People who have kept their records, or have started buying them, want to play them through the amplifier they own or through Wi-Fi speakers in another room. They want one record turntable that stands on an ordinary, slightly uneven shelf, with no separate amplifier box. It must be simple to cue by hand and survive a careless duster. It is used indoors, a few hours a day.

We expect to sell 10,000 a year. The cartridge and the power adapter are already chosen, and the turntable must accept both. Records lie on the owner's mat; mat and record together are 3 to 4 mm thick.

| Need | Target or limit |
|---|---|
| Factory cost, without cartridge and adapter | 130 euros at most |
| Width x depth x height, arm parked | 510 x 380 x 120 mm at most |
| Mass | 6 kg at most |
| Speeds | 33 1/3 and 45 rpm, within 0.7% |
| Wow and flutter | 0.25% at most |
| Record (IEC 60098) | 7.24 mm hole; grooves from 146 to 55 mm radius |
| Error of the stylus's angle to the groove | 2.5 degrees at most |
| Tracking force | adjustable from 15 to 25 mN; normally 18 mN |
| Cueing | stylus rises 6 mm or more, lands in 1 to 3 s |
| Sideways push on the arm's head | 5 N, no damage |
| Cartridge | two M2.5 screws 12.7 mm apart; 17 mm high; stylus 9.5 mm ahead of the screws; 6.5 g; 5 mV |
| Adapter | 15 V within 5%, 0.8 A |
| Output | two phono sockets, 0.3 V or more, equalised within 1 dB; Wi-Fi |

## Design

**What has to fit under 120 mm**

I start with the heights, because they settle the layout. The cartridge is 17 mm high and the record with its mat about 3.4 mm, so the arm's axis ends up 43.5 mm above the deck. A counterweight of 36 mm diameter adds 18 mm. That is 61.5 mm above the deck and leaves 58.5 mm for everything below.

A hollow plinth is the obvious home for the electronics. With an 18 mm top, 19.5 mm of room, a 12 mm floor and 10 mm feet it comes to 59.5 mm, which is too high, and an MDF floor alone adds 1.4 kg. Instead I use one solid 18 mm board and hang two shallow trays beneath it, in the height that the feet need anyway. The trays are 21.5 mm deep and the underside stands 26.5 mm up, so 5 mm of air remains.

The board is 336 x 460 mm. In aluminium it would weigh 2.73 dm³ x 2.7 = 7.4 kg, over the limit by itself. In MDF it weighs about 2.1 kg, costs little and can be routed and lacquered. Three feet cannot rock on an uneven shelf; I pay for that in stability, as the check shows.

I set the arm's pivot beside the platter, 85 mm behind the spindle and 194 mm to its right. A rear-corner pivot, 150 mm each way, is the same 212 mm from the spindle, but the arm's tail would then reach 197 mm back and use up the depth that the plugs need. Here the parked arm lies within the plinth's own depth.

**Turning slowly and evenly**

A direct drive needs a slow motor with its own speed control, and an idler wheel passes the motor's vibration on. A belt lets me buy a 250 rpm synchronous motor and hang it on two rubber bobbins. The platter is a 300 x 10 mm float glass disc of 1.76 kg, flat as bought, with an inertia of ½ x 1.76 x 0.15² = 0.020 kg·m² to smooth the speed.

The belt runs under the glass, round a 102 mm sub-platter. With a 0.6 mm belt and a 13.1 mm pulley the speed is 250 x 13.7 / 102.6 = 33.4 rpm. A stepped pulley would make the owner lift the glass to change speed, so the board is to raise the motor's frequency 1.35 times for 45 rpm. The pulley is crowned to keep the belt central. Sub-platter and pulley both set the speed, so the moulded ABS rim is turned true to its seat, and the aluminium pulley has crown and bore turned in one chucking.

The spindle is hardened stainless steel, ground to run with 0.01 to 0.03 mm of play in a reamed brass sleeve. It is guided over about 25 mm, so the play lets the glass's edge tilt by at most 0.03 x 150 / 25 = 0.18 mm. A 5 mm ball at the bottom carries about 20 N. From the glass's underside up, the spindle narrows to 7.15 mm for the record's hole.

**An arm that points along the groove**

A straight arm with an unangled head is wrong at both ends of the record, at best by asin((146 − 55) / (2 x 230)) = 11 degrees. I take a 230 mm effective length, 18 mm of overhang and 24 degrees of offset. The error is then zero at radii of about 67 and 120 mm and largest at the two ends, 1.9 degrees.

A separate headshell means another joint and more contacts. For cost, I press the end of the 13 x 0.8 mm tube flat and mill the head from it, which calls for a ductile alloy, 3003. The slots are 2.7 mm wide and let the cartridge slide 1.5 mm either way.

The arm swings on two 685 bearings in an aluminium pillar and tilts on two 684 bearings, 24 mm apart, in a turned housing. A wave washer sets their preload, so it does not depend on how hard the screws are tightened. A 5 N push at the head, 240 mm out, makes 1.2 N·m. That puts 50 N on each tilt bearing and 1200 / 8.5 = 141 N on the 3 mm pin that stops the swing. The lug touches the pin about 4 mm above its collar: 141 x 4 / 2.65 = 213 MPa, about half its steel's yield strength. The same force puts 141 x 21 / 15.5 = 191 N on the lower swing bearing, rated for some 250 N at rest, as the tilt bearings are for 180 N.

The counterweight, with its plastic bush, is 106 g on a 1 mm thread, so one turn changes the force by 0.106 x 9.81 x 1 / 230 = 4.5 mN. With no scale to read, the owner floats the arm level and then turns the weight four turns in, 4 x 4.5 = 18 mN, counting by the screw's hole in its rim. A squeezed rubber ring holds the setting. A light torsion spring under the pillar offsets the inward pull of the groove; a dial would cost more, so the spring is fixed for 18 mN.

**Letting the stylus down**

A lever turns a cam with two flats under a brass plunger, 27.5 mm from the pivot. The upper flat lies past the peak, so the arm stays up. The plunger rises 1.4 mm, of which 0.4 mm closes a gap. The tube rests on the pad's near edge, 26 mm out, so the stylus rises 1.0 x 230 / 26 = 8.8 mm. Thick silicone fluid in the plunger's grooves slows the descent. The lowered pad also catches the arm with the stylus about level with the bare glass.

**Electronics, trays and small metal**

The phono stage is to sit below the arm, so the cartridge's wires drop through the hollow shaft straight to the board. It needs 40 dB, 5 mV to 0.5 V, and gets a folded, tinned steel can against hum. The trays are moulded in ABS: a metal one would shield the Wi-Fi antenna. At 10,000 a year a mould pays for itself if the shape stays simple, so walls are 2 mm, sides have 1 degree of draft, and one slide makes all the side holes in each tray. The arm base is glass-filled PBT, with its working bores finished after moulding. The metal arm parts are mostly turned from bar. Standard screws, bearings, motor, belt, glass, switches and sockets are bought.

**Putting it together**

The bearing sleeve is clamped in the plinth, and the motor with its pulley goes up from below. The arm base arrives complete with pillar, shaft, rest and cam, and takes three screws from above. Lift bar and pad follow; then the arm is lowered over the shaft's head and its axle and bearings go in from the sides. Trays and feet close the underside. Last come ball, oil, spindle, belt, glass, cartridge and counterweight.

**Check**

- Size: met, 460 x 340 x 106 mm over sockets and weight, of 510 x 380 x 120.
- Mass: met, about 4.6 kg of 6 (glass 1.76, plinth 2.1, the rest about 0.8).
- Speeds: missed so far, as the board's motor drive has still to be designed. Given 50 Hz and 50 x 1.35 = 67.5 Hz from it, the platter runs 0.15% fast at both by the diameters; belt creep is to be tested.
- Wow and flutter: to be tested, once the motor has its drive.
- Record: met. The pin is 7.15 mm, and the stylus reaches from beyond the glass to 40 mm radius.
- Angle error: met by geometry, 1.9 of 2.5 degrees, but the 0.6 left is only 0.13 mm between the cartridge's screws, so a setting gauge must be added.
- Tracking force: met, 0 to 29 mN for 15 to 25.
- Cueing height: met, over 8 mm with a 4 mm stack, where 6 will do. Landing time: to be tested.
- Side push: missed so far. Bearings and stop pin hold by calculation, but the round pin meets 2 mm of plastic lug with about 400 MPa by Hertz, which dents it. The pin needs a flat on both sides there, one for each end of the swing, then a test.
- Careless duster: not shown. The clip lets go at 3 x 73 / 230 = 1 N at the head, so a firmer one or a stylus guard has to be worked out.
- Cartridge: met. Slots 12.7 mm apart take its screws; arm height and counterweight suit its 17 mm and 6.5 g.
- Adapter: missed so far. The planned 5 W is 0.35 A at 14.25 V, within the adapter's 0.8 A, but the board's circuit, motor drive included, has still to be designed. The inlet must fit the adapter's plug, whose size and polarity the brief does not give. The model has neither, only the inlet's hole.
- Output level, equalisation and Wi-Fi: missed so far, for want of the same circuit. The phono stage's gain and equalisation, the Wi-Fi module and the place of its antenna have to be worked out before there is anything to test.
- Cost: open until parts and labour are priced against 130 euros. The MDF board, moulded trays, one-piece tube and head, and fixed spring serve it.

These weak spots remain. With a single rear foot, roughly 10 to 15 N pressed down on the rear left corner tips the deck, which can throw the stylus out of its groove. A fourth foot at that corner, adjustable in height, has to be added. The motor's tray, 5 mm up and about 150 mm outside the line of the feet, meets the shelf after asin(5 / 150) = 1.9 degrees, and the sub-platter's 9 mm spigot, standing in the glass's hole, keeps the glass from sliding off. Arm height and side-force spring are fixed, so a very different cartridge will not suit. The counterweight has no scale, so the owner has to count its turns, and only a stylus gauge shows the force itself. The cue lever is short, so owners have to try whether cueing is simple, and the switches are out of sight under the left edge. The lift bar has a little play on its flats, the spindle's sleeve and the motor still need earth wires, and only gravity holds the spindle in.

design.py (build123d, millimetres) builds the pieces and their assembly, and ends with product, the parts list, where each made piece names the folder of its shop programs. Its other words: bodies: what moves as one, the first standing still; joins: how the copies of a body hold; joints: a tree, each at 0 in the pose drawn; after: joints that move first; holds_by: the pair that keeps a setting, or hand, or load; lifts_off: kept on by its weight, or free to be pulled out; stops: copies that meet at the end of a range; couples: gears, screws, belts and cables; followers: pushed along until they touch; springs: their two ends; cables: drawn only; order: each copy with the way it comes from, and how far; show: about six seconds of the product at work; comes_out: pulls right out; limbs: a latch, tab or flap that bends as part of its piece; yearly: how many are made in a year; spec: the ratings, loads, sizes and flows of such a product; tolerances: datums, sizes and fits that matter, by piece. Part 1 of 2:

FILE: design.py
"""Belt-drive turntable with a glass platter. Its front is -X, the arm's side -Y."""
from math import acos, asin, atan2, cos, degrees, dist, hypot, pi, radians, sin, sqrt, tan

from build123d import *


# Plinth and feet
plinth_x, plinth_y, plinth_t, plinth_edge = 336, 460, 18, 0.5
under = 26.5  # floor to plinth
deck = under + plinth_t
spindle_at, pivot_at = (0, 52), (85, -142)  # 212 apart, for a 9 inch arm
feet_at = [(-128, -160), (-128, 160), (128, 0)]
foot_d, foot_lip, sole_d, sole_t = 39, 1, 34, 2  # rubber sole
sleeve_hole, arm_hole, pulley_hole, pocket_l, pocket_w, pocket_h = 14.1, 25, 16, 68, 48, 11.5
channel, channel_w, channel_h = [(104, -52), (58, 82)], 6, 5  # for the wires
strip_l, strip_w, strip_r, strip_t = 108, 18, 3, 0.5  # stuck over the channel
screw_d, screw_l, screw_hole, pilot_d, pilot_l = 3.5, 16, 4.2, 2.5, 14.2
wall, rib, edge, blend = 2, 1.2, 0.3, 0.6
draft = 1  # sides of the mouldings
well_d, well_floor = 8, 2.5  # screw wells of the mouldings
m3, m3_core, m3_hole, nut_af, nut_t, set_screw_l, grub_l = 3, 2.5, 3.4, 5.5, 2.4, 8, 4
m25, m25_pitch, m25_hole, m25_tap, m25_drilled, arm_screw_l = 2.5, 0.45, 2.7, 5.3, 6.5, 4
point = 0.3  # a drill's point, in diameters

# Platter and main bearing
glass_d, glass_t, glass_hole, glass_z = 300, 10, 14, 18
sub_d, sub_h = 102, 15
sub_wall, sub_ribs, sub_rib_h, rib_root, rib_tip = 2.5, 12, 12, 1.4, 1.1
spigot_d, spigot_h, seat_d, seat_l, knurl_l = 13.6, 9, 7.92, 14, 5  # the spindle's seat is knurled under its shoulder
pin_d, pin_h = 7.15, 21  # IEC 60098 record hole of 7.24
sleeve_d, sleeve_l, sleeve_pitch, sleeve_thread = 14, 32, 1.5, 15  # for a thin nut ISO 8675 M14 x 1.5
brim_d, brim_t, brim_flats, sleeve_bore, sleeve_depth, ball_d = 20, 2, 17, 8, 28, 5
washer_t, sleeve_nut_t = 2.5, 7
sump_d, sump_depth = sleeve_bore - 0.2, sleeve_depth + 1  # holds the oil
journal_d = sleeve_bore - 0.02
ball_z = brim_t - sump_depth - point * sump_d + ball_d / 2 * sqrt(1 + 4 * point**2)
journal_l = glass_z - ball_z - ball_d / 2

# Drive: 250 rpm x 13.7 / 102.6 at the belt's middle = 33.4 rpm; 1.35 x the frequency gives 45
motor_at, motor_d, motor_h, ear_pitch, ear_t, ear_hole = (48, 116), 42, 21, 49.5, 0.8, 3.5  # 42 mm can motor
axle_d, axle_l, mount_d, mount_h, mount_stud, mount_tap = 3, 20, 8, 8, 6, 4
pulley_d, pulley_w, crown, pulley_hub, pulley_l, pulley_screw_z = 13.1, 8, 0.15, 12, 20, -7.5
belt_w, belt_t, belt_z = 4, 0.6, 10.5
motor_z = under + pocket_h - mount_h
belt_angle = degrees(atan2(motor_at[1] - spindle_at[1], motor_at[0] - spindle_at[0]))

# Arm base; heights from the top of the plinth
flange_d, flange_h = 58, 5.5
flange_holes, flange_boss, flange_bore = 23, 10.6, 7.2
bracket_h, bracket_r, nose_r, rest_x, lift_x = 16, 14.5, 7.5, -73, -27.5
pillar_d, pillar_z1 = 16, 25
hub_bore, pillar_foot, pillar_z0, pillar_lip, lip_bore = 15, 14.95, 2.5, 1.5, 9.6
lock_angle, lock_z, knob_d, knob_l, knob_edge, lock_l = -103, 9.5, 6.5, 9, 0.4, 8  # the thumb screw that locks the pillar on its shoulder
nut_r, lock_hole = 9.4, 3.2  # its trapped nut
hub_z, lug_arc, swing, overrun = 3, 40, 56, 0.5  # two lugs under the hub stop the arm 40 from the spindle and just beyond its rest
big_race, small_race = (5, 6.9, 11, 5), (4, 5.6, 9, 4)  # 685, 684, lightly oiled: bore, inner ring, outside, width
big_seat, big_journal = big_race[2] + 0.02, big_race[0] - 0.02  # sliding fits, with room for retaining compound
small_seat, small_journal = small_race[2] + 0.01, small_race[0] - 0.01  # sliding fits
race_z = (pillar_z0 + pillar_lip, pillar_z1 - 0.5 - big_race[3])
spacer_d, spacer_bore, spacer_l = 10.9, 9, race_z[1] - race_z[0] - big_race[3]
neck_d, head_d, head_top, head_low, wire_way, wire_in, wire_mouth, wire_in_z = 9, 11, 4.5, -14.5, 3, 2.5, 4.5, -5  # the arm shaft, heights from the pivot
collar_d, collar_t, collar_z, collar_neck, stop_r, dowel_d, dowel_l = 23, 6, -3, 6.8, 8.5, 3, 12
stop_angle, stop_pin_top, cam_pin_top, collar_bore = 90, 2, 2.6, 5  # the collar is timed to the rest in a jig
bias_wire, bias_r, bias_coils, bias_pitch, bias_wind = 0.3, 4, 10, 0.42, 45  # anti-skate, 0.4 to 0.6 N mm
bias_leg, bias_tail, bias_z = 9, 14, collar_z + bias_wire  # the plinth keeps the tail on its lug
lug_gap = degrees(asin(dowel_d / 2 / stop_r))
bias_from = stop_angle + degrees(acos((bias_r + (bias_wire + dowel_d) / 2) / stop_r))
bias_to = stop_angle + overrun + lug_gap + lug_arc - degrees(acos((2 * bias_r + bias_wire) / hub_bore)) + bias_coils * 360

# Arm; lengths from its pivot
axis_h, housing_d, housing_l, cavity_d, cavity_top = 43.5, 34, 26, 15, 8
race_y, race_lip, wave_h = 10, 7.8, 0.6  # the tilt bearings lie in the housing's walls, one on a shoulder and one on a wave washer
cross_bore, cross_d, waist_d, trunnion_l = 5, 4.99, 4.4, 3.4  # their axle, locked in the shaft's head by a screw in its waist
pivot_d, pivot_h = 8, 2.5  # the screws that clamp their inner rings on the axle
pivot_neck, pivot_neck_l, pivot_l, pivot_key, pivot_key_l = 5, 0.5, 5, 2, 1.4
tube_d, tube_wall, tube_start, tube_end, flat_l = 13, 0.8, housing_l / 2, 237, 34
tube_seat, tube_seat_l, snout_d, snout_l, snout_bore = 11.5, 22, 11.46, 20, 4  # the tube slides over the housing's snout, up to its face
tube_screw_x = -18  # its screw keys it, and leaves a degree each way to set the cartridge upright
effective, stylus_ahead, head_angle = 230, 9.5, 25  # 18 overhang, 24 degrees of offset
cartridge_pitch, slot_w, slot_l = 12.7, 2.7, 5.5  # IEC 60098 half-inch mount, M2.5
head_front, head_side, head_corner = 11.5, 9.5, 3
wire_hole_x, wire_hole_top = -198, 4  # through the sloping wall behind the cartridge
head_x = stylus_ahead * cos(radians(head_angle)) - sqrt(effective**2 - (stylus_ahead * sin(radians(head_angle))) ** 2)
finger_t, finger_w, finger_l, finger_plate = 0.6, 2.5, 32, 5.5
cartridge_h, cartridge_back, tag_l, cartridge_pins = 17, 10, 5, [(y, z) for y in (-2.5, 2.5) for z in (-7, -11.5)]
weight_d, weight_l, weight_x, weight_bore, weight_hole = 36, 16, 26.5, 17, 8.5  # tracks at 18 mN, four turns in from floating
stub_d, stub_pitch, stub_l, stub_thread, tail_d, tail_l = 10, 1, 22.5, 13, 8, 11.5
stud_d, stud_pitch, stud_l, relief_d, relief_w = 6, 1, 5.5, 4.6, 1.3
bush_d, bush_l, gland_d, gland_l, cord = 16.95, 14.5, 11.4, 2.7, 2

# Rest and lift
post_d, post_top, post_boss, post_tap, post_peg = 6, 32.5, 4, 8, 3.04  # boss, thread and peg
clip_w, clip_t, clip_arm, clip_foot = 17, 5.5, 1.6, 2
lip_angle, lip_ramp, clip_peg, clip_peg_l = 45, 1, 3, 4  # the lip lies 1.9 above the bed, under the cued tube
hook_angle, hook_root, hook_tip, hook_grip = 80, 5, 1, 0.25  # the hook's tip presses on the tube, and lets go at about 3 N
barrel_d, barrel_top, barrel_bore, barrel_reamed = 11, 28.5, 7, 22
cam_z, cam_hole, cam_d, cam_out, cam_in, lever_y = 10.5, 6, 5.94, -22.5, 6, -19.5
cam_low, cam_high, cam_from, cam_pin_y, throw = 1.3, 2.7, -4, -7.5, 80  # two flats: down, and up past centre
lever_angle, lever_l, lever_root, lever_ball, lever_stud, lever_stud_l, lever_hole = -11, 17, 4, 7, 2.88, 5.5, 2.8
piston_d, piston_l, rod_d, rod_flats, rod_round, plunger_l = 6.93, 7, 4, 2.8, 2, 21.5
grooves, groove_w, groove_d = (1.8, 4.3), 0.9, 6  # silicone fluid of 600,000 cSt lowers the arm in 1 to 2 s
spring_d, spring_wire, spring_coils, spring_free = 5.4, 0.4, 5, 11
plunger_z = cam_z + cam_low
cam_peak = sqrt(cam_low**2 + cam_high**2 - 2 * cam_low * cam_high * cos(radians(throw))) / sin(radians(throw))
spring_l = barrel_top - wall - plunger_z - piston_l
bar_w, bar_t, bar_arc, bar_hub, bar_hub_h, bar_nose = 4, 3, 60, 7.4, 6, 1.8
bar_screw_d, bar_screw_l, bar_screw_z = 2, 4, -3.7
pad_w, pad_t, pad_gap, pad_start = 3, 1.5, 0.4, 12  # the pad rises beside the parked tube, and leaves it in its clip
bar_z = axis_h - tube_d / 2 - pad_gap - pad_t
tilt_down, lead_in = -0.8, 27  # the arm on the lowered pad, and at the first groove
tilt_up = degrees(asin(cavity_d / 2 / hypot(head_d / 2, head_low + edge)) - atan2(head_d / 2, -head_low - edge))  # the housing meets the shaft's head

# Boxes under the plinth, and the board
tray_h, tray_r, well_inset = 21.5, 3, 12
box_at, box_size = (117, -125), (94, 170)
cover_at, cover_size = (48, 146), (84, 152)
rockers_x, rocker_z, rocker_cut, rocker_tags, rocker_l = (-12, 12), -10.5, (19.2, 12.9), 7, 17.1  # power, and 33 - stop - 45
board_size, board_t, board_x, board_z = (72, 130), 1.6, 8, -15
boss_x, boss_y, boss_mid, boss_d, boss_pilot, boss_depth, board_hole = 31, 60, -5, 5, 1.75, 5.4, 2.7
board_holes = [(i * boss_x, j * boss_y) for i in (-1, 1) for j in (-1, 1)] + [(boss_x, boss_mid)]
socket_h, phono_y, phono_pitch, inlet_y, button_y, button_h, earth_y = 6.5, -28, 16, 46, 12, 4, -52
earth_l, earth_nut_t, earth_washer_t, leg_hole = 10, 5, 0.5, 1.6
earth_tag, arm_tag, tag_t = (4.3, 8, 12), (m25_hole, 5, 6.5), 0.3  # solder tags: hole, eye, reach
phono_legs = [(x, y * phono_pitch / 2) for y in (-1, 1) for x in (-8, -3)]
plug_h = 11
plugs = {"power": (29, 36.5, 2.5), "motor": (-31, 52.5, 2.5), "speed": (-31, 45, 2.5), "arm": (-28, -21.5, 1.5), "earth": (21, -54, 0)}  # x, y, pitch
screen_at, screen_size, screen_h, screen_t, screen_corner, screen_gap = (-11, -34), (44, 37), 8, 0.3, 1, 0.5  # the can over the phono stage
window_at, window_size, vent_d = (-14, 12), (11, 6), 3  # for the arm's plug
prong_pitch, prong_w, prong_l, prong_foot, prong_hole = 20, 1, 2.6, 2.2, 1.4
screen_prongs = [(i * x / 2, j * y / 2) for x, y in ((screen_size[0] - screen_t, prong_pitch), (prong_pitch, screen_size[1] - screen_t)) for i in (-1, 1) for j in (-1, 1)]

BASE = Pos(*pivot_at, deck)
LIFT = BASE * Pos(lift_x, 0, 0)
CAM = LIFT * Pos(0, 0, cam_z)
LOCK = Rot(0, 0, lock_angle) * Pos(0, 0, lock_z) * Rot(0, 90, 0)
ARM = BASE * Pos(0, 0, axis_h)
WEIGHT = ARM * Pos(weight_x, 0, 0) * Rot(0, 90, 180)
SIDES = [Rot(90, 0, 0), Rot(-90, 0, 0)]
HEAD = Pos(head_x, 0, tube_d / 2) * Rot(0, 0, -head_angle)
CARTRIDGE = ARM * HEAD * Pos(0, 0, -2 * tube_wall)
SPINDLE = Pos(*spindle_at, deck)
MOTOR = Pos(*motor_at, motor_z) * Rot(0, 0, belt_angle)  # its mounts lie along the belt's pull, which would tip it otherwise
PULLEY = Pos(*motor_at, deck + belt_z)
BOX, COVER = Pos(*box_at, under), Pos(*cover_at, under)
BOARD = BOX * Pos(board_x, 0, board_z)
FLIP = Rot(180, 0, 0)
UP = (Align.CENTER, Align.CENTER, Align.MIN)
CUT = Mode.SUBTRACT


def lean(height):
    """How far a drafted wall leans over a height."""
    return height * tan(radians(draft))


def rod(d, z0, z1, mode=Mode.ADD):
    with Locations((0, 0, z0)):
        Cylinder(d / 2, z1 - z0, align=UP, mode=mode)


def cone(d0, d1, z0, z1, mode=Mode.ADD):
    with Locations((0, 0, (z0 + z1) / 2)):
        Cone(d0 / 2, d1 / 2, z1 - z0, mode=mode)


def block(x0, x1, width, z0, z1, mode=Mode.ADD):
    with Locations(((x0 + x1) / 2, 0, z0)):
        Box(x1 - x0, width, z1 - z0, align=UP, mode=mode)


def rims(builder, *circles):
    """The round edges about Z that have these diameters and heights."""
    return [e for e in builder.edges().filter_by(GeomType.CIRCLE) for d, z in circles
            if abs(2 * e.radius - d) < 1e-3 and (e.arc_center - Vector(0, 0, z)).length < 1e-3]


def teardrop(r0, r1, x):
    """Circles at the origin and at x, joined by their tangents."""
    c = (r0 - r1) / x
    s = sqrt(1 - c * c)
    a, b, way = (r0 * c, r0 * s), (x + r1 * c, r1 * s), x / abs(x)
    with BuildSketch() as outline:
        with BuildLine():
            Line(a, b)
            ThreePointArc(b, (x + way * r1, 0), (b[0], -b[1]))
            Line((b[0], -b[1]), (a[0], -a[1]))
            ThreePointArc((a[0], -a[1]), (-way * r0, 0), a)
        make_face()
    face = outline.face()
    return face if face.normal_at().Z > 0 else -face


def wells(size, at=(0, 0)):
    return [(at[0] + i * (size[0] / 2 - well_inset), at[1] + j * (size[1] / 2 - well_inset)) for i in (-1, 1) for j in (-1, 1)]


tray_screws = wells(box_size, box_at) + wells(cover_size, cover_at)
flange_screws = [(flange_holes * cos(radians(a)), flange_holes * sin(radians(a))) for a in (0, 120, 240)]
base_screws = [(pivot_at[0] + x, pivot_at[1] + y) for x, y in flange_screws]
motor_screws = [tuple((MOTOR * Pos(i * ear_pitch / 2, 0)).position)[:2] for i in (-1, 1)]


def make_plinth():
    with BuildPart() as p:
        Box(plinth_x, plinth_y, plinth_t, align=UP)
        chamfer(p.edges().filter_by(Plane.XY), plinth_edge)
        for d, places in ((sleeve_hole, [spindle_at]), (arm_hole, [pivot_at]), (pulley_hole, [motor_at]), (m3_hole, motor_screws)):
            with Locations(*places):
                rod(d, 0, plinth_t, CUT)
        with BuildSketch(Pos(*motor_at)):
            SlotOverall(pocket_l, pocket_w, belt_angle)
        extrude(amount=pocket_h, mode=CUT)
        with BuildSketch():
            SlotCenterPoint((Vector(channel[0]) + channel[1]) / 2, channel[1], channel_w)
        extrude(amount=channel_h, mode=CUT)
        with Locations(*feet_at, *tray_screws):
            rod(pilot_d, 0, pilot_l, CUT)
        with Locations(*base_screws):
            rod(pilot_d, plinth_t - pilot_l, plinth_t, CUT)
    return p.part


def screw_well(depth):
    """A hollow post from a moulding's floor up to the plinth."""
    cone(well_d + 2 * wall + 2 * lean(depth), well_d + 2 * wall, -depth, 0)
    cone(well_d + 2 * lean(depth - well_floor), well_d, -depth, -well_floor, CUT)
    for z in (wall - depth, -well_floor):
        fillet(edges().filter_by_position(Axis.Z, z - 0.01, z + 0.01), blend)
    rod(screw_hole, -well_floor, 0, CUT)


def make_foot():
    depth = under - sole_t
    with BuildPart() as p:
        cone(foot_d - 2 * lean(depth + foot_lip), foot_d, -depth - foot_lip, 0)
        cone(foot_d - 2 * wall - 2 * lean(depth - wall), foot_d - 2 * wall, wall - depth, 0, CUT)
        fillet(p.edges().sort_by(Axis.Z)[0], blend)
        rod(sole_d + 1, -under, -depth, CUT)
        screw_well(depth)
    return p.part


def make_sub_platter():
    with BuildPart() as p:
        rod(sub_d, -sub_h, 0)
        with BuildSketch(Plane.XY.offset(-sub_h)):
            Circle(sub_d / 2 - wall)
        extrude(amount=sub_h - sub_wall, taper=draft, mode=CUT)
        fillet(p.edges().filter_by(GeomType.CIRCLE).group_by(Axis.Z)[1], 1)
        with BuildPart(mode=Mode.PRIVATE) as spoke:
            with BuildSketch(Plane.YZ.offset(seat_d / 2)):
                Polygon((-rib_root / 2, -1), (-rib_tip / 2, -sub_rib_h), (rib_tip / 2, -sub_rib_h), (rib_root / 2, -1), align=None)
            extrude(amount=(sub_d - seat_d) / 2 - 1)
        with PolarLocations(0, sub_ribs):
            add(spoke.part)
        cone(seat_d + 2 * sub_wall, seat_d + 2 * sub_wall + 2 * lean(seat_l), -seat_l, 0)
        cone(spigot_d, spigot_d - lean(spigot_h), 0, spigot_h)
        chamfer(p.edges().sort_by(Axis.Z)[-1], 0.8)
        rod(seat_d, -seat_l, 0, CUT)
        cone(pin_d + 0.25, pin_d + 0.05, 0, spigot_h, CUT)
    return p.part


def make_spindle():
    with BuildPart() as p:
        rod(journal_d, -journal_l, 0)
        rod(pin_d, 0, pin_h)
        fillet(rims(p, (pin_d, pin_h)), 1.5)
        chamfer(rims(p, (journal_d, -journal_l)), 0.5)
    return p.part


def make_bearing_sleeve():
    with BuildPart() as p:
        rod(sleeve_d, -sleeve_l, 0)
        rod(brim_d, 0, brim_t)
        rod(sleeve_bore, brim_t - sleeve_depth, brim_t, CUT)
        rod(sump_d, brim_t - sump_depth, brim_t, CUT)
        cone(0, sump_d, brim_t - sump_depth - point * sump_d, brim_t - sump_depth, CUT)  # centres the ball
        chamfer(rims(p, (sleeve_d, -sleeve_l)), 1)
        chamfer(rims(p, (brim_d, brim_t), (sleeve_bore, brim_t)), edge)
        with PolarLocations(0, 2):
            block(brim_flats / 2, brim_d, brim_d, 0, brim_t, CUT)  # a spanner holds it here against its nut
    return p.part


def make_pulley():
    r, w = pulley_d / 2, pulley_w / 2
    with BuildPart() as p:
        with BuildSketch(Plane.XZ):
            with BuildLine():
                ThreePointArc((r - crown, -w), (r, 0), (r - crown, w))
                Polyline((r - crown, w), (0, w), (0, -w), (r - crown, -w))
            make_face()
        revolve()
        rod(pulley_hub, w - pulley_l, -w)
        rod(axle_d, w - pulley_l, w, CUT)
        chamfer(rims(p, (pulley_hub, w - pulley_l), (axle_d, w - pulley_l)), edge)
        with Locations(Pos(0, 0, pulley_screw_z) * Rot(0, 90, 0)):
            rod(m3, 0, pulley_hub, CUT)
    return p.part


def tray(size):
    with BuildPart() as p:
        with BuildSketch():
            RectangleRounded(*size, tray_r)
        extrude(amount=-tray_h, taper=draft)
        with BuildSketch():
            RectangleRounded(size[0] - 2 * wall, size[1] - 2 * wall, tray_r - wall)
        extrude(amount=wall - tray_h, taper=draft, mode=CUT)
        with Locations(*wells(size)):
            screw_well(tray_h)
    return p.part


def make_motor_cover():
    with BuildPart() as p:
        add(tray(cover_size))
        with Locations(*[(x, cover_size[1] / 2, rocker_z) for x in rockers_x]):
            Box(rocker_cut[0], 4 * wall, rocker_cut[1], mode=CUT)
    return p.part


def make_channel_cover():
    with BuildPart() as p:
        with BuildSketch():
            RectangleRounded(strip_l, strip_w, strip_r)
        extrude(amount=strip_t)
    return p.part


socket_z = board_z + board_t + socket_h
box_ports = [(phono_y - phono_pitch / 2, socket_z, 9.5), (phono_y + phono_pitch / 2, socket_z, 9.5), (inlet_y, socket_z, 11),
             (button_y, board_z + board_t + button_h, 8.5), (earth_y, socket_z, 4.3)]  # y, z, diameter


def make_electronics_box():
    with BuildPart() as p:
        add(tray(box_size))
        with Locations(*[(board_x + x, y) for x, y in board_holes]):
            cone(boss_d + 0.2, boss_d, wall - tray_h, board_z)
            rod(boss_pilot, board_z - boss_depth, board_z, CUT)
        for y, z, d in box_ports:
            with Locations(Pos(box_size[0] / 2, y, z) * Rot(0, 90, 0)):
                rod(d, -2 * wall, 0, CUT)
    return p.part


def make_main_board():
    with BuildPart() as p:
        with BuildSketch():
            Rectangle(*board_size)
            with Locations(*board_holes):
                Circle(board_hole / 2, mode=CUT)
            with Locations(*[(board_size[0] / 2 + x, phono_y + y) for x, y in phono_legs]):
                Circle(leg_hole / 2, mode=CUT)
            with Locations(screen_at), Locations(*screen_prongs):
                Circle(prong_hole / 2, mode=CUT)
        extrude(amount=board_t)
    return p.part


def make_phono_screen():
    with BuildPart() as p:
        for plane, (span, width) in ((Plane.XZ, screen_size), (Plane.YZ, screen_size[::-1])):
            with BuildSketch(plane):
                RectangleRounded(span, 2 * screen_h, 2 * screen_t)
                RectangleRounded(span - 2 * screen_t, 2 * (screen_h - screen_t), screen_t, mode=CUT)
                split(bisect_by=Plane.ZX.offset(screen_gap))
            extrude(amount=width / 2 - screen_corner, both=True)
        with Locations(*[Pos(x, y) * Rot(0, 0, 90 * (abs(x) > abs(y))) for x, y in screen_prongs]):
            block(-prong_foot / 2, prong_foot / 2, screen_t, 0, screen_gap)
            block(-prong_w / 2, prong_w / 2, screen_t, -prong_l, 0)
        with BuildSketch(Plane.XY.offset(screen_h)):
            Circle(vent_d / 2)
            with Locations(window_at):
                RectangleRounded(*window_size, screen_corner)
        extrude(amount=-screen_t, mode=CUT)
    return p.part


def keyed(play):
    """The lift rod's section: round, with two flats."""
    with BuildSketch() as s:
        Circle((rod_d + play) / 2)
        Rectangle(rod_flats + play, 2 * rod_d, mode=Mode.INTERSECT)
    return s.sketch

def make_arm_base(drilled=True):
    roof, half = bracket_h - wall, radians(throw / 2)
    reach = (dowel_d / 2 + (cam_z - flange_h) * sin(half)) / cos(half)  # the cam's pin meets the ends of its slot
    with BuildPart() as p:
        cone(flange_d - 2 * lean(flange_h), flange_d, 0, flange_h)
        with BuildSketch(Plane.XY.offset(flange_h)):
            add(teardrop(bracket_r, nose_r, rest_x))
        extrude(amount=bracket_h - flange_h, taper=draft)
        # Cored out from below
        cone(flange_d - 2 * wall, flange_d - 2 * wall - 0.2, 0, flange_h - wall, CUT)
        with BuildSketch():
            add(teardrop(bracket_r - wall, nose_r - wall, rest_x))
        extrude(amount=roof, taper=draft, mode=CUT)
        with Locations(*flange_screws):
            cone(flange_boss, flange_boss + 0.2, 0, flange_h)
            cone(flange_bore, flange_bore + 0.2, well_floor, flange_h, CUT)
            rod(screw_hole, 0, well_floor, CUT)
        # Hub for the pillar, with the nut's pocket and the swing stops
        cone(hub_bore + 2 * wall, hub_bore + 2 * wall + 0.3, hub_z, roof)
        with BuildSketch(Plane.XY.offset(flange_h).rotated((0, 0, lock_angle))):
            with Locations(((hub_bore / 2 + bracket_r) / 2, 0)):
                Rectangle(4, nut_af + 2 * rib + 0.4)
        extrude(amount=roof - flange_h, taper=-draft)
        with BuildSketch(Plane.XY.rotated((0, 0, lock_angle))):
            with Locations((nut_r + nut_t / 2 - 0.1, 0)):
                Rectangle(nut_t + 0.2 + lean(lock_z), nut_af + 0.3)
        extrude(amount=roof, taper=draft / 2, mode=CUT)
        for start in (stop_angle + overrun + lug_gap, stop_angle - swing - lug_gap - lug_arc):
            with Locations(Rot(0, 0, start)):
                Cylinder(hub_bore / 2 + wall, hub_z, lug_arc, align=None)
        cone(hub_bore - 0.3, hub_bore - 0.6, 0, bracket_h, CUT)
        with Locations((rest_x, 0)):
            cone(post_d + 0.4, post_d + 0.6, bracket_h - post_boss, roof)
            rod(m3_hole, 0, bracket_h, CUT)
        # Lift cylinder, and the frame round the cam's stop pin
        with BuildSketch(Plane.XY.offset(flange_h)):
            with Locations((lift_x, cam_pin_y)):
                Rectangle(2 * reach + 2 * wall, dowel_d + 3 * rib)
            with Locations((lift_x, 0)):
                Rectangle(barrel_d - 0.4, barrel_d + 0.4)
        extrude(amount=roof - flange_h, taper=-draft)
        with BuildSketch(Plane.XY.offset(flange_h)):
            with Locations((lift_x, cam_pin_y)):
                Rectangle(2 * reach, dowel_d + 0.5)
        extrude(amount=roof - flange_h, taper=draft, mode=CUT)
        with Locations((lift_x, 0)):
            cone(barrel_d + 0.2, barrel_d - 0.2, bracket_h, barrel_top)
            cone(barrel_bore - 0.3, barrel_bore - 0.7, flange_h, barrel_top - wall, CUT)
        with BuildSketch(Pos(lift_x, 0, barrel_top)):
            add(keyed(0.3))
        extrude(amount=-wall, mode=CUT)
        if drilled:
            rod(hub_bore, 0, bracket_h, CUT)
            with Locations((lift_x, 0)):
                rod(barrel_bore, flange_h, barrel_reamed, CUT)
            with Locations(Pos(lift_x, 0, cam_z) * Rot(90, 0, 0)):
                rod(cam_hole, -bracket_r, bracket_r, CUT)
            with Locations(LOCK):
                rod(lock_hole, 0, bracket_r + 1, CUT)
    return p.part


def make_arm_pillar():
    with BuildPart() as p:
        rod(pillar_foot, pillar_z0, bracket_h)
        rod(pillar_d, bracket_h, pillar_z1)
        rod(big_seat, race_z[0], pillar_z1, CUT)
        rod(lip_bore, pillar_z0, race_z[0], CUT)
        chamfer(rims(p, (pillar_foot, pillar_z0), (pillar_d, pillar_z1), (big_seat, pillar_z1)), edge)
    return p.part


def make_race_spacer():
    with BuildPart() as p:
        rod(spacer_d, 0, spacer_l)
        rod(spacer_bore, 0, spacer_l, CUT)
    return p.part


def make_thumb_screw():
    with BuildPart() as p:
        rod(m3, 0, lock_l)
        rod(knob_d, lock_l, lock_l + knob_l)  # knurled
        chamfer(rims(p, (m3, 0), (knob_d, lock_l), (knob_d, lock_l + knob_l)), knob_edge)
    return p.part


def make_arm_shaft():
    foot, low, top = collar_z - collar_t, axis_h + head_low, axis_h + head_top
    with BuildPart() as p:
        rod(big_journal, foot, top)
        rod(collar_neck, race_z[1] + big_race[3], top)
        rod(neck_d, pillar_z1 + 0.5, top)
        rod(head_d, low, top)
        rod(wire_way, foot, top, CUT)
        chamfer(rims(p, (big_journal, foot), (head_d, top), (head_d, low), (wire_way, top), (wire_way, foot)), edge)
        with Locations(Pos(0, 0, axis_h) * Rot(90, 0, 0)):
            rod(cross_bore, -head_d, head_d, CUT)
        with Locations(Pos(0, 0, axis_h) * Rot(0, 90, 0)):
            rod(m3, wire_way / 2, head_d, CUT)
        with Locations(Pos(0, 0, axis_h + wire_in_z) * Rot(0, -90, 0)):
            rod(wire_in, 0, head_d, CUT)
            cone(0, wire_mouth, (head_d - wire_mouth) / 2, head_d / 2, CUT)
    return p.part


def tapped_m25(top):
    """A blind M2.5 hole, down from top."""
    core = m25 - m25_pitch
    rod(m25, top - m25_tap, top, CUT)
    rod(core, top - m25_drilled, top, CUT)
    cone(0, core, top - m25_drilled - point * core, top - m25_drilled, CUT)


def make_tilt_axle():
    end = race_y + trunnion_l
    with BuildPart() as p:
        rod(small_journal, -end, end)
        rod(waist_d, -race_y, race_y)
        chamfer(rims(p, (small_journal, -end), (small_journal, end)), edge)
        with Locations(Pos(), FLIP):
            rod(cross_d, m3 / 2, race_y)
            tapped_m25(end)
    return p.part


def make_stop_collar():
    with BuildPart() as p:
        rod(collar_d, -collar_t, 0)
        rod(collar_neck, 0, race_z[0] - collar_z)
        rod(collar_bore, -collar_t, race_z[0] - collar_z, CUT)
        chamfer(rims(p, (collar_d, 0), (collar_d, -collar_t)), edge)
        with PolarLocations(stop_r, 1, stop_angle):
            rod(dowel_d, -collar_t, 0, CUT)
        with Locations(Pos(0, 0, -collar_t / 2) * Rot(0, 90, 0)):
            rod(m3, 0, collar_d, CUT)
    return p.part


def make_bias_spring():
    rise = (bias_to - bias_from) / 360 * bias_pitch
    with BuildPart() as p:
        rod(2 * bias_r + bias_wire + 0.04, -bias_wire, rise + bias_wire)
        rod(2 * bias_r - bias_wire - 0.04, -bias_wire, rise + bias_wire, CUT)
        with Locations(Rot(0, 0, bias_from) * Pos(bias_r, 0, 0) * Rot(90, 0, 0)):
            rod(bias_wire, 0, bias_leg)
        with Locations(Rot(0, 0, bias_to) * Pos(bias_r, 0, rise) * Rot(-90, 0, 0)):
            rod(bias_wire, 0, bias_tail)
    return p.part


def make_bearing_housing():
    with BuildPart() as p:
        with Locations(Rot(0, 90, 0)):
            rod(housing_d, -housing_l / 2, housing_l / 2)
            chamfer(p.edges().filter_by(GeomType.CIRCLE), edge)
            rod(snout_d, -tube_start - snout_l, 0)
            chamfer(p.edges().sort_by(Axis.X)[0], 0.5)
            rod(snout_bore, -tube_start - snout_l, 0, CUT)
            rod(stud_d, 0, housing_l / 2, CUT)
        rod(cavity_d, -housing_d / 2, cavity_top, CUT)
        for side, floor in zip(SIDES, (race_y, race_y - wave_h)):
            with Locations(side):
                rod(race_lip, 0, floor, CUT)
                rod(small_seat, floor, housing_d, CUT)
        with Locations((tube_screw_x, 0)):
            rod(m25, -snout_d, 0, CUT)
        with Locations(FLIP):
            tapped_m25(-cavity_top)
    return p.part


def make_pivot_screw():
    with BuildPart() as p:
        rod(m25, -pivot_l, 0)
        rod(pivot_neck, 0, pivot_neck_l)
        rod(pivot_d, pivot_neck_l, pivot_h)
        chamfer(rims(p, (m25, -pivot_l), (pivot_d, pivot_neck_l), (pivot_d, pivot_h)), edge)
        with BuildSketch(Plane.XY.offset(pivot_h)):
            RegularPolygon(pivot_key / 2, 6, major_radius=False)  # ISO 2936 hexagon key
        extrude(amount=-pivot_key_l, mode=CUT)
    return p.part


def make_arm_tube():
    flat_w, flat_x = pi * (tube_d - tube_wall) / 2 + tube_wall, flat_l - tube_end
    round_x, middle = flat_x + 1.2 * tube_d, tube_d / 2 - tube_wall
    with BuildPart() as p:
        for inset, mode in ((0, Mode.ADD), (tube_wall, CUT)):
            with BuildSketch(Plane.YZ.offset(round_x)):
                Circle(tube_d / 2 - inset)
            extrude(amount=-round_x - tube_start, mode=mode)
            with BuildSketch(Plane.YZ.offset(round_x)):
                Circle(tube_d / 2 - inset)
            with BuildSketch(Plane.YZ.offset(flat_x)):
                with Locations((0, middle)):
                    Rectangle(flat_w - 2 * inset, max(2 * (tube_wall - inset), 0.02))
            loft(mode=mode)
        block(-tube_end, flat_x, flat_w, middle - tube_wall, middle + tube_wall)  # the end pressed shut is the headshell
        with BuildSketch(HEAD):
            Rectangle(2 * flat_l, 2 * flat_l, align=(Align.MAX, Align.CENTER))
            with Locations((-head_front, -head_side)):
                RectangleRounded(flat_l, flat_l, head_corner, align=Align.MIN, mode=CUT)
            with GridLocations(0, cartridge_pitch, 1, 2):
                SlotOverall(slot_l, slot_w)
        extrude(amount=-2 * tube_wall, mode=CUT)
        with Locations((wire_hole_x, 0)):
            rod(wire_way, -tube_d, wire_hole_top, CUT)
        with Locations((tube_screw_x, 0)):
            rod(m25_hole, -tube_d, 0, CUT)
        with Locations(Rot(0, -90, 0)):
            rod(tube_seat, tube_start, tube_start + tube_seat_l, CUT)
    return p.part


def make_finger_lift():
    with BuildPart() as p:
        with BuildSketch():
            SlotCenterToCenter(cartridge_pitch, finger_plate, rotation=90)
            with Locations((0, -cartridge_pitch / 2)):
                add(teardrop(finger_plate / 2, finger_w / 2, finger_l - (cartridge_pitch + finger_w) / 2), rotation=-90)
            with GridLocations(0, cartridge_pitch, 1, 2):
                Circle(slot_w / 2, mode=CUT)
        extrude(amount=finger_t)
    return p.part


def make_weight_stub():
    with BuildPart() as p:
        rod(stud_d, -stud_l, -relief_w)
        rod(relief_d, -relief_w, 0)
        rod(stub_d, 0, stub_l)
        rod(tail_d, stub_l, stub_l + tail_l)
        chamfer(rims(p, (stud_d, -stud_l), (stub_d, stub_l), (tail_d, stub_l + tail_l)), 0.7)
    return p.part


def make_counterweight():
    with BuildPart() as p:
        rod(weight_d, 0, weight_l)
        rod(weight_bore, 0, bush_l, CUT)
        rod(weight_hole, 0, weight_l, CUT)
        chamfer(rims(p, (weight_d, 0), (weight_d, weight_l), (weight_bore, 0)), edge)
        with Locations(Pos(0, 0, weight_l / 2) * Rot(0, 90, 0)):
            rod(m3, 0, weight_d, CUT)
    return p.part


def make_weight_bush():
    with BuildPart() as p:
        rod(bush_d, 0, bush_l)
        rod(stub_d, 0, bush_l, CUT)
        rod(gland_d, bush_l - gland_l, bush_l, CUT)
        chamfer(rims(p, (bush_d, bush_l)), edge)
    return p.part


def make_rest_post():
    top = post_top - bracket_h
    with BuildPart() as p:
        rod(post_d, 0, top)
        rod(m3_core, 0, post_tap + 2, CUT)
        rod(m3, 0, post_tap, CUT)
        rod(post_peg, top, top + clip_peg_l)  # knurled
        chamfer(rims(p, (post_peg, top + clip_peg_l)), edge)
    return p.part


def make_arm_clip():
    """Open toward the platter: the tube slides in sideways over a low lip, and a springy hook presses it into its bed."""
    centre, r, half, bed = Vector(0, axis_h - post_top), tube_d / 2, clip_w / 2, post_d / 2
    lip, up = centre + Vector(0, -r).rotate(Axis.Z, lip_angle), Vector(-1, 0).rotate(Axis.Z, -hook_angle)
    tip, back = centre + up * (r - hook_grip), centre + up * (r - hook_grip + hook_tip)
    inner, outer, floor = (clip_arm - half, centre.Y), (-half, centre.Y), centre.Y - r
    with BuildPart() as p:
        with BuildSketch(Plane.YZ):
            with BuildLine():
                Polyline(inner, (inner[0], clip_foot), (-bed, clip_foot), (-bed, floor), (r * tan(radians(lip_angle / 2)), floor), lip,
                         lip + (lip_ramp, 0), (half, lip.Y - lip_ramp), (half, floor), (bed, clip_foot), (bed, 0), (-half, 0), outer)
                TangentArc(outer, back, tangent=(0, 1))
                SagittaArc(back, tip, hook_tip / 2)
                TangentArc(inner, tip, tangent=(0, 1))
            make_face()
            fillet(vertices().filter_by_position(Axis.Y, clip_foot - 0.01, clip_foot + 0.01), blend)
        extrude(amount=clip_t / 2, both=True)
        rod(clip_peg, 0, floor, CUT)
    return p.part


def make_cue_cam():
    with BuildPart() as p:
        with Locations(Rot(-90, 0, 0)):
            rod(cam_d, cam_out, cam_in)
        chamfer(p.edges().filter_by(GeomType.CIRCLE), edge)
        for angle, height in ((0, cam_low), (-throw, cam_high)):
            with Locations(Pos(0, (cam_from + cam_in) / 2, 0) * Rot(0, angle, 0)):
                block(-cam_d, cam_d, cam_in - cam_from, height, cam_d, CUT)
        with Locations(Pos(0, cam_pin_y, 0) * Rot(0, -throw / 2, 0)):
            rod(dowel_d, -cam_d, cam_d, CUT)
        with Locations(Pos(0, lever_y, 0) * Rot(0, lever_angle - 90, 0)):
            rod(lever_hole, -cam_d, cam_d, CUT)
    return p.part


def make_cue_lever():
    with BuildPart() as p:
        with BuildSketch(Plane.XZ):
            with BuildLine():
                Polyline((0, lever_l), (0, 0), (lever_root / 2, 0), (lever_ball / 2, lever_l - lever_ball / 2))
                RadiusArc((0, lever_l), (lever_ball / 2, lever_l - lever_ball / 2), lever_ball / 2)
            make_face()
        revolve()
        rod(lever_stud, -lever_stud_l, 0)  # knurled
        chamfer(rims(p, (lever_stud, -lever_stud_l)), edge)
    return p.part


def make_lift_plunger():
    with BuildPart() as p:
        rod(piston_d, 0, piston_l)
        for z in grooves:
            rod(piston_d, z, z + groove_w, CUT)
            rod(groove_d, z, z + groove_w)
        rod(rod_d, piston_l, plunger_l)
        chamfer(rims(p, (piston_d, piston_l), (rod_d, plunger_l)), edge)
        with PolarLocations(0, 2):
            block(rod_flats / 2, rod_d, rod_d, piston_l + rod_round, plunger_l, CUT)
    return p.part


def make_lift_spring():
    return ring(spring_d - 2 * spring_wire, spring_d, spring_l)


def sector(width, start):
    """A round-ended strip about the arm's pivot, seen from the lift."""
    with BuildSketch() as s:
        with BuildLine(mode=Mode.PRIVATE):
            path = CenterArc((-lift_x, 0), -lift_x, 180 - bar_arc, bar_arc - start)
        SlotArc(path, width)
    return s.sketch


def make_lift_bar(drilled=True):
    with BuildPart() as p:
        with BuildSketch():
            with Locations((-bar_nose / 2, 0)):
                SlotCenterToCenter(bar_nose, bar_hub)
        extrude(amount=-bar_hub_h, taper=draft)
        extrude(sector(bar_w, 0), bar_t, (0, 0, -1))  # lies behind the tube
        with BuildSketch(Plane.XY.offset(-bar_hub_h)):
            add(keyed(0.2))
        extrude(amount=bar_hub_h - rib, mode=CUT)
        if drilled:
            with Locations(Pos(0, 0, bar_screw_z) * Rot(0, -90, 0)):
                rod(bar_screw_d, 0, bar_hub, CUT)
    return p.part


def make_lift_pad():
    with BuildPart() as p:
        extrude(sector(pad_w, pad_start), pad_t, (0, 0, 1))
    return p.part


# Bought parts
def ring(bore, d, h):
    with BuildPart() as p:
        rod(d, 0, h)
        rod(bore, 0, h, CUT)
    return p.part


def outer_ring(bore, inner, d, h):
    with BuildPart() as p:
        add(ring(inner + 0.2, d, h))
        for z in (0, h - 0.3):
            rod(d + bore - inner, z, z + 0.3, CUT)
    return p.part


def pin(d, z0, z1):
    with BuildPart() as p:
        rod(d, z0, z1)
        chamfer(p.edges().filter_by(GeomType.CIRCLE), d / 10)
    return p.part


def make_grooved_pin():
    with BuildPart() as p:
        add(pin(dowel_d, -dowel_l, 0))
        with PolarLocations(0, 3):
            block(0, dowel_d / 2 + 0.03, edge, 1 - dowel_l, -1)  # its lips as they lie in the hole
    return p.part


def screw(d, length, head, height, key=0):
    with BuildPart() as p:
        rod(d, -length, 0)
        if height:
            rod(head, 0, height)
            fillet(rims(p, (head, height)), 0.25 if key else 0.55 * height)
        chamfer(rims(p, (d, -length)), 0.12 * d)
        with BuildSketch(Plane.XY.offset(height)):
            if key:
                RegularPolygon(key / 2, 6, major_radius=False)
            else:
                Rectangle(d, d / 4)
                Rectangle(d / 4, d)
        extrude(amount=-d / 2, mode=CUT)
    return p.part


def nut(d, across, h):
    with BuildPart() as p:
        with BuildSketch():
            RegularPolygon(across / 2, 6, major_radius=False)
            Circle(d / 2, mode=CUT)
        extrude(amount=h)
    return p.part


def make_foot_pad():
    with BuildPart() as p:
        cone(0.84 * sole_d, sole_d, -sole_t, 0)
    return p.part


def make_platter():
    with BuildPart() as p:
        add(ring(glass_hole, glass_d, glass_t))
        chamfer(p.edges().filter_by(GeomType.CIRCLE), 1)
    return p.part


def make_belt():
    span = dist(spindle_at, motor_at)
    with BuildPart() as p:
        with BuildSketch():
            add(teardrop(sub_d / 2 + belt_t, pulley_d / 2 + belt_t, span))
            add(teardrop(sub_d / 2, pulley_d / 2, span), mode=CUT)
        extrude(amount=belt_w / 2, both=True)
    return p.part


motor_tags = [(x, -motor_d / 2 - 4, -12) for x in (-3.75, -1.25, 1.25, 3.75)]


def make_motor():
    with BuildPart() as p:
        rod(motor_d, -motor_h, 0)
        rod(10, 0, 1.5)
        with BuildSketch():
            SlotCenterToCenter(ear_pitch, mount_d)
            with GridLocations(ear_pitch, 0, 2, 1):
                Circle(ear_hole / 2, mode=CUT)
        extrude(amount=-ear_t)
        rod(axle_d + 0.04, 2 - motor_h, 1.5, CUT)
        with Locations((0, -motor_d / 2, motor_tags[0][2])):
            Box(12, 3, 6)
        with Locations(*[Pos(tag) * Rot(-90, 0, 0) for tag in motor_tags]):
            rod(0.8, 0, 3)
    return p.part


def make_motor_mount():
    with BuildPart() as p:
        rod(mount_d, 0, mount_h)
        rod(m3, -mount_stud, 0)
        rod(m3, mount_h - mount_tap, mount_h, CUT)
    return p.part


def make_cartridge():
    with BuildPart() as p:
        block(-8, cartridge_back, 17, -6.5, 0)
        fillet(p.edges().filter_by(Axis.Z), 2)
        block(-9, -3, 9, -13.5, 0)
        block(-3, cartridge_back, 11, -15.5, 0)
        block(-9, -3, 2, -12.5, -10.5, CUT)
        with GridLocations(0, cartridge_pitch, 1, 2):
            rod(2.5, -6.5, 0, CUT)
        with Locations(*[Pos(cartridge_back, y, z) * Rot(0, 90, 0) for y, z in cartridge_pins]):
            rod(1.2, 0, tag_l)
    return p.part


def make_stylus():
    with BuildPart() as p:
        with BuildSketch(Plane.XZ):
            Polygon((-12.8, -7.5), (-12.8, -14), (-11.3, -15.5), (-3, -15.5), (-3, -13.5), (-9, -13.5), (-9, -7), align=None)
        extrude(amount=4.5, both=True)
        block(-9, -3.5, 2.05, -12.5, -10.5)  # plugs into the body
        with Locations(Pos(-stylus_ahead, 0, 0.6 - cartridge_h) * Rot(0, 70, 0)):
            rod(0.6, -0.4, 5)  # cantilever
        with Locations((-stylus_ahead, 0)):
            cone(0.05, 0.4, -cartridge_h, 0.6 - cartridge_h)
    return p.part


def rocker(tags, tipped):
    with BuildPart() as p:
        block(-9.5, 9.5, 12.7, -11, 0)
        block(-10.5, 10.5, 15, 0, 2)
        with BuildSketch(Plane.XZ):
            Polygon((-8.3, 2), (8.3, 2), (8.3, 4 + tipped), (-8.3, 4 - tipped), align=None)
        extrude(amount=5, both=True)
        with GridLocations(rocker_tags, 0, tags, 1):
            block(-0.4, 0.4, 4.8, -rocker_l, -11)
    return p.part


def make_phono_sockets():  # RCA: barrel 8.3, pin 3.2
    with BuildPart() as p:
        block(-10, 0, phono_pitch + 12, 0, socket_h + 5)
        with Locations(*[Pos(0, i * phono_pitch / 2, socket_h) * Rot(0, 90, 0) for i in (-1, 1)]):
            rod(8.3, 0, 10.5)
            rod(3.2, 0, 10.5, CUT)
        with Locations(*phono_legs):
            rod(1.4, -3.5, 0)
    return p.part


def solder_tag(hole, eye, reach):
    with BuildPart() as p:
        with BuildSketch():
            add(teardrop(eye / 2, eye / 5, reach - eye / 5))
            Circle(hole / 2, mode=CUT)
        extrude(amount=tag_t)
    return p.part


def make_earth_post():
    with BuildPart() as p:
        rod(4, -earth_l, 0)
        rod(8, 0, 2)
        rod(10, 2, 8)
    return p.part


ROCKERS = [COVER * Pos(x, cover_size[1] / 2 + lean(rocker_z), rocker_z) * Rot(-90 - draft, 0, 0) for x in rockers_x]

EARTH = BOX * Pos(box_size[0] / 2 + lean(socket_z), earth_y, socket_z) * Rot(0, 90 + draft, 0)
CHANNEL = Pos(*channel[0], under) * Rot(0, 0, degrees(atan2(channel[1][1] - channel[0][1], channel[1][0] - channel[0][0])))
EARTH_TAG = EARTH * Pos(0, 0, -wall - earth_washer_t - tag_t) * Rot(0, 0, -90)
ARM_TAG = ARM * Pos(0, 0, cavity_top - tag_t) * Rot(0, 0, 180)
RACES = [ARM * side * Pos(0, 0, race_y) for side in SIDES]

if __name__ == "__main__":
    foot, sole, grub = make_foot(), make_foot_pad(), screw(m3, grub_l, m3, 0, 1.5)
    fixing_screw, board_screw = screw(screw_d, screw_l, 6.6, 2.9), screw(2.2, 6.5, 4.2, 1.8)
    pan_screw, set_screw, m3_nut = screw(m3, 10, 5.6, 2.4), screw(m3, set_screw_l, m3, 0, 1.5), nut(m3, nut_af, nut_t)
    mount, pivot_screw, grooved_pin, arm_screw = make_motor_mount(), make_pivot_screw(), make_grooved_pin(), screw(m25, arm_screw_l, 5, 2.1)
    assembly = Compound(children=[
        Pos(0, 0, under) * make_plinth(),  # Plinth-1
        *[Pos(*at, under) * foot for at in feet_at],  # Foot
        *[Pos(*at, sole_t) * sole for at in feet_at],  # Foot pad
        *[Pos(*at, under - well_floor) * FLIP * fixing_screw for at in feet_at + tray_screws],  # Fixing screw
        *[Pos(*at, deck + well_floor) * fixing_screw for at in base_screws],  # Fixing screw
        SPINDLE * make_bearing_sleeve(),  # Bearing sleeve-1
        Pos(*spindle_at, under - washer_t) * ring(15, 28, washer_t),  # Sleeve washer-1
        Pos(*spindle_at, under - washer_t - sleeve_nut_t) * nut(sleeve_d, 21, sleeve_nut_t),  # Sleeve nut-1
        SPINDLE * Pos(0, 0, ball_z) * Sphere(ball_d / 2),  # Thrust ball-1
        SPINDLE * Pos(0, 0, glass_z) * make_spindle(),  # Spindle-1
        SPINDLE * Pos(0, 0, glass_z) * make_sub_platter(),  # Sub platter-1
        SPINDLE * Pos(0, 0, glass_z) * make_platter(),  # Glass platter-1
        SPINDLE * Pos(0, 0, belt_z) * Rot(0, 0, belt_angle) * make_belt(),  # Belt-1
        MOTOR * make_motor(),  # Motor-1
        MOTOR * pin(axle_d, 2 - motor_h, axle_l),  # Motor shaft-1
        PULLEY * make_pulley(),  # Pulley-1
        PULLEY * Pos(axle_d / 2 + grub_l, 0, pulley_screw_z) * Rot(0, 90, 0) * grub,  # Pulley screw-1
        *[Pos(*at, motor_z) * mount for at in motor_screws],  # Motor mount
        *[Pos(*at, motor_z - ear_t - nut_t) * m3_nut for at in motor_screws],  # Motor nut
        *[Pos(*at, deck) * pan_screw for at in motor_screws],  # Motor screw
        COVER * make_motor_cover(),  # Motor cover-1
        ROCKERS[0] * rocker(2, 1),  # Power switch-1
        ROCKERS[1] * rocker(3, 0),  # Speed switch-1
        CHANNEL * Pos(dist(*channel) / 2, 0, -strip_t) * make_channel_cover(),  # Channel cover-1
        BOX * make_electronics_box(),  # Electronics box-1
        BOARD * make_main_board(),  # Main board-1
        *[BOARD * Pos(*at, board_t) * board_screw for at in board_holes],  # Board screw
        BOARD * Pos(board_size[0] / 2, phono_y, board_t) * make_phono_sockets(),  # Phono sockets-1
        BOARD * Pos(*screen_at, board_t) * make_phono_screen(),  # Phono screen-1
        EARTH * make_earth_post(),  # Earth post-1
        EARTH_TAG * Pos(0, 0, tag_t) * ring(*earth_tag[:2], earth_washer_t),  # Earth washer-1
        EARTH_TAG * solder_tag(*earth_tag),  # Earth tag-1
        EARTH_TAG * FLIP * nut(4, 7, earth_nut_t),  # Earth nut-1
        BASE * make_arm_base(),  # Arm base-1
        BASE * make_arm_pillar(),  # Arm pillar-1
        BASE * LOCK * Pos(0, 0, nut_r) * m3_nut,  # Pillar nut-1
        BASE * LOCK * Pos(0, 0, pillar_foot / 2) * make_thumb_screw(),  # Thumb screw-1
        *[BASE * Pos(0, 0, z) * outer_ring(*big_race) for z in race_z],  # Swing bearing outer
        *[BASE * Pos(0, 0, z) * ring(*big_race[:2], big_race[3]) for z in race_z],  # Swing bearing inner
        BASE * Pos(0, 0, race_z[1] - spacer_l) * make_race_spacer(),  # Race spacer-1
        BASE * make_arm_shaft(),  # Arm shaft-1
        BASE * Pos(0, 0, collar_z) * make_stop_collar(),  # Stop collar-1
        BASE * Pos(big_race[0] / 2 + set_screw_l, 0, collar_z - collar_t / 2) * Rot(0, 90, 0) * set_screw,  # Collar screw-1
        BASE * Rot(0, 0, stop_angle) * Pos(stop_r, 0, stop_pin_top) * grooved_pin,  # Stop pin-1
        BASE * Pos(0, 0, bias_z) * make_bias_spring(),  # Bias spring-1
        ARM * SIDES[0] * make_tilt_axle(),  # Tilt axle-1
        ARM * Pos(waist_d / 2 + grub_l, 0, 0) * Rot(0, 90, 0) * grub,  # Axle screw-1
        RACES[1] * Pos(0, 0, -wave_h) * ring(7.4, 8.8, wave_h),  # Wave washer-1
        *[race * outer_ring(*small_race) for race in RACES],  # Tilt bearing outer
        *[race * ring(*small_race[:2], small_race[3]) for race in RACES],  # Tilt bearing inner
        *[race * Pos(0, 0, small_race[3]) * pivot_screw for race in RACES],  # Pivot screw
        ARM * make_bearing_housing(),  # Bearing housing-1
        ARM * make_arm_tube(),  # Arm tube-1
        ARM * Pos(tube_screw_x, 0, -tube_d / 2) * FLIP * arm_screw,  # Tube screw-1
        ARM_TAG * solder_tag(*arm_tag),  # Arm tag-1
        ARM_TAG * FLIP * arm_screw,  # Tag screw-1
        ARM * HEAD * make_finger_lift(),  # Finger lift-1
        CARTRIDGE * make_cartridge(),  # Cartridge-1
        CARTRIDGE * make_stylus(),  # Stylus-1
        *[ARM * HEAD * Pos(0, i * cartridge_pitch / 2, finger_t) * screw(2.5, 8, 4.5, 2.5, 2) for i in (-1, 1)],  # Cartridge screw
        ARM * Pos(housing_l / 2, 0, 0) * Rot(0, 90, 0) * make_weight_stub(),  # Weight stub-1
        WEIGHT * make_counterweight(),  # Counterweight-1
        WEIGHT * make_weight_bush(),  # Weight bush-1
        WEIGHT * Pos(0, 0, bush_l - gland_l / 2) * Torus((tail_d + cord) / 2, cord / 2),  # Friction ring-1
        WEIGHT * Pos(bush_d / 2 + set_screw_l, 0, weight_l / 2) * Rot(0, 90, 0) * set_screw,  # Weight screw-1
        BASE * Pos(rest_x, 0, bracket_h) * make_rest_post(),  # Rest post-1
        BASE * Pos(rest_x, 0, bracket_h - post_boss) * FLIP * pan_screw,  # Post screw-1
        BASE * Pos(rest_x, 0, post_top) * make_arm_clip(),  # Arm clip-1
        CAM * make_cue_cam(),  # Cue cam-1
        CAM * Rot(0, -throw / 2, 0) * Pos(0, cam_pin_y, cam_pin_top) * grooved_pin,  # Cam pin-1
        CAM * Rot(0, lever_angle - 90, 0) * Pos(0, lever_y, cam_d / 2) * make_cue_lever(),  # Cue lever-1
        LIFT * Pos(0, 0, plunger_z) * make_lift_plunger(),  # Lift plunger-1
        LIFT * Pos(0, 0, plunger_z + piston_l) * make_lift_spring(),  # Lift spring-1
        LIFT * Pos(0, 0, bar_z) * make_lift_bar(),  # Lift bar-1
        LIFT * Pos(0, 0, bar_z) * make_lift_pad(),  # Lift pad-1
        LIFT * Pos(-rod_flats / 2 - bar_screw_l, 0, bar_z + bar_screw_z) * Rot(0, -90, 0) * screw(bar_screw_d, bar_screw_l, bar_screw_d, 0, 0.9),  # Bar screw-1
    ])


def at(place, x=0, y=0, z=0):
    return list((place * Pos(x, y, z)).position)


def way(place, x=0, y=0, z=1):
    return list(Vector(at(place, x, y, z)) - place.position)


def made(material, finish, **more):
    return {"material": material, "finish": finish, **more}


def thread(male, d, pitch, start, end):
    return {"male": male, "d": d, "pitch": pitch, "from": start, "to": end}


def copies(name, first, last):
    return [f"{name}-{n}" for n in range(first, last + 1)]


def put(names, source=None, travel=40):
    return {"put": [names] if isinstance(names, str) else names, **({"from": source, "travel": travel} if source else {})}


def group(name, *steps):
    return {"group": name, "steps": list(steps)}


def bearing(name, n):
    return [f"{name} bearing outer-{n}", f"{name} bearing inner-{n}"]


def pad(plug, n, height=0):
    x, y, pitch = plugs[plug]
    return at(BOARD, x + n * pitch, y, board_t + height)


def deck_wire(k, colour, plug, n, *start):
    """Wire k of nine, from a terminal under the motor cover along the channel to pin n of a plug."""
    run, y, z = dist(*channel), 1.3 * (k % 3 - 1), 1.2 * (1 + k // 3)
    stations = [*start, (at(CHANNEL, run - 2, y, -2), way(CHANNEL, -1, 0, 1)), *[(at(CHANNEL, x, y, z), way(CHANNEL, -1, 0, 0)) for x in (run - 9, 9)],
                (at(CHANNEL, 2, y, -2), way(CHANNEL, -2, 0, -1)), (pad(plug, n, plug_h), RIGHT), (pad(plug, n), BELOW)]
    return {"d": 1.1, "finish": f"{colour} plastic", "through": [["deck", *station] for station in stations]}


def switch_wire(k, colour, plug, n, switch, tag):
    return deck_wire(4 + k, colour, plug, n, (at(switch, tag * rocker_tags, 0, -rocker_l), RIGHT),
                     *[(at(Pos(*motor_at, motor_z), motor_d / 2 + 5 + 1.3 * k, y, -15), RIGHT) for y in (25, -16)])


def arm_wire(n, colour, *start):
    """Wire n of five, into the shaft under the axle, down its bore and in a slack loop to its plug."""
    a, b = 0.5 * cos(n * 2 * pi / 5), 0.5 * sin(n * 2 * pi / 5)
    return {"d": 0.5, "finish": f"{colour} plastic", "through": [
        *[["arm", *station] for station in start], ["shaft", at(ARM, 0.5 - head_d / 2, b, wire_in_z + a), REAR],
        ["shaft", at(ARM, -wire_way / 2, b, wire_in_z + a), REAR], ["shaft", at(ARM, a, b, wire_in_z - 2), BELOW],
        ["shaft", at(BASE, a, b, collar_z - collar_t - 1), BELOW], ["deck", pad("arm", n, plug_h), [1, 0, -1]], ["deck", pad("arm", n), BELOW]]}


def cartridge_wire(n, colour):
    y = 0.55 * (n - 1.5)
    return arm_wire(n, colour, (at(CARTRIDGE, cartridge_back + tag_l, *cartridge_pins[n]), way(CARTRIDGE, 1, 0, 0)),
                    (at(ARM, wire_hole_x, y, tube_d / 2 - 5.5), [1, 0, 2]), (at(ARM, wire_hole_x + 10, y, 3), REAR),
                    (at(ARM, -tube_start - snout_l, y), REAR), (at(ARM, -cavity_d / 2 - 0.5, y, -1), REAR), (at(ARM, -(cavity_d + head_d) / 4, y, -3), BELOW))


ABOVE, BELOW, FRONT, REAR, LEFT, RIGHT = [0, 0, 1], [0, 0, -1], [-1, 0, 0], [1, 0, 0], [0, 1, 0], [0, -1, 0]
ALU, STEEL, BLACK, ANODISED = "aluminium 6061-T6", "free-cutting steel 11SMnPb30", "black plastic", "black anodised"
MOTOR_NAME, CARTRIDGE_NAME = "two-phase synchronous motor 9 V 1 W, 250 rpm at 50 Hz", "moving-magnet phono cartridge, half-inch mount, 5 mV"
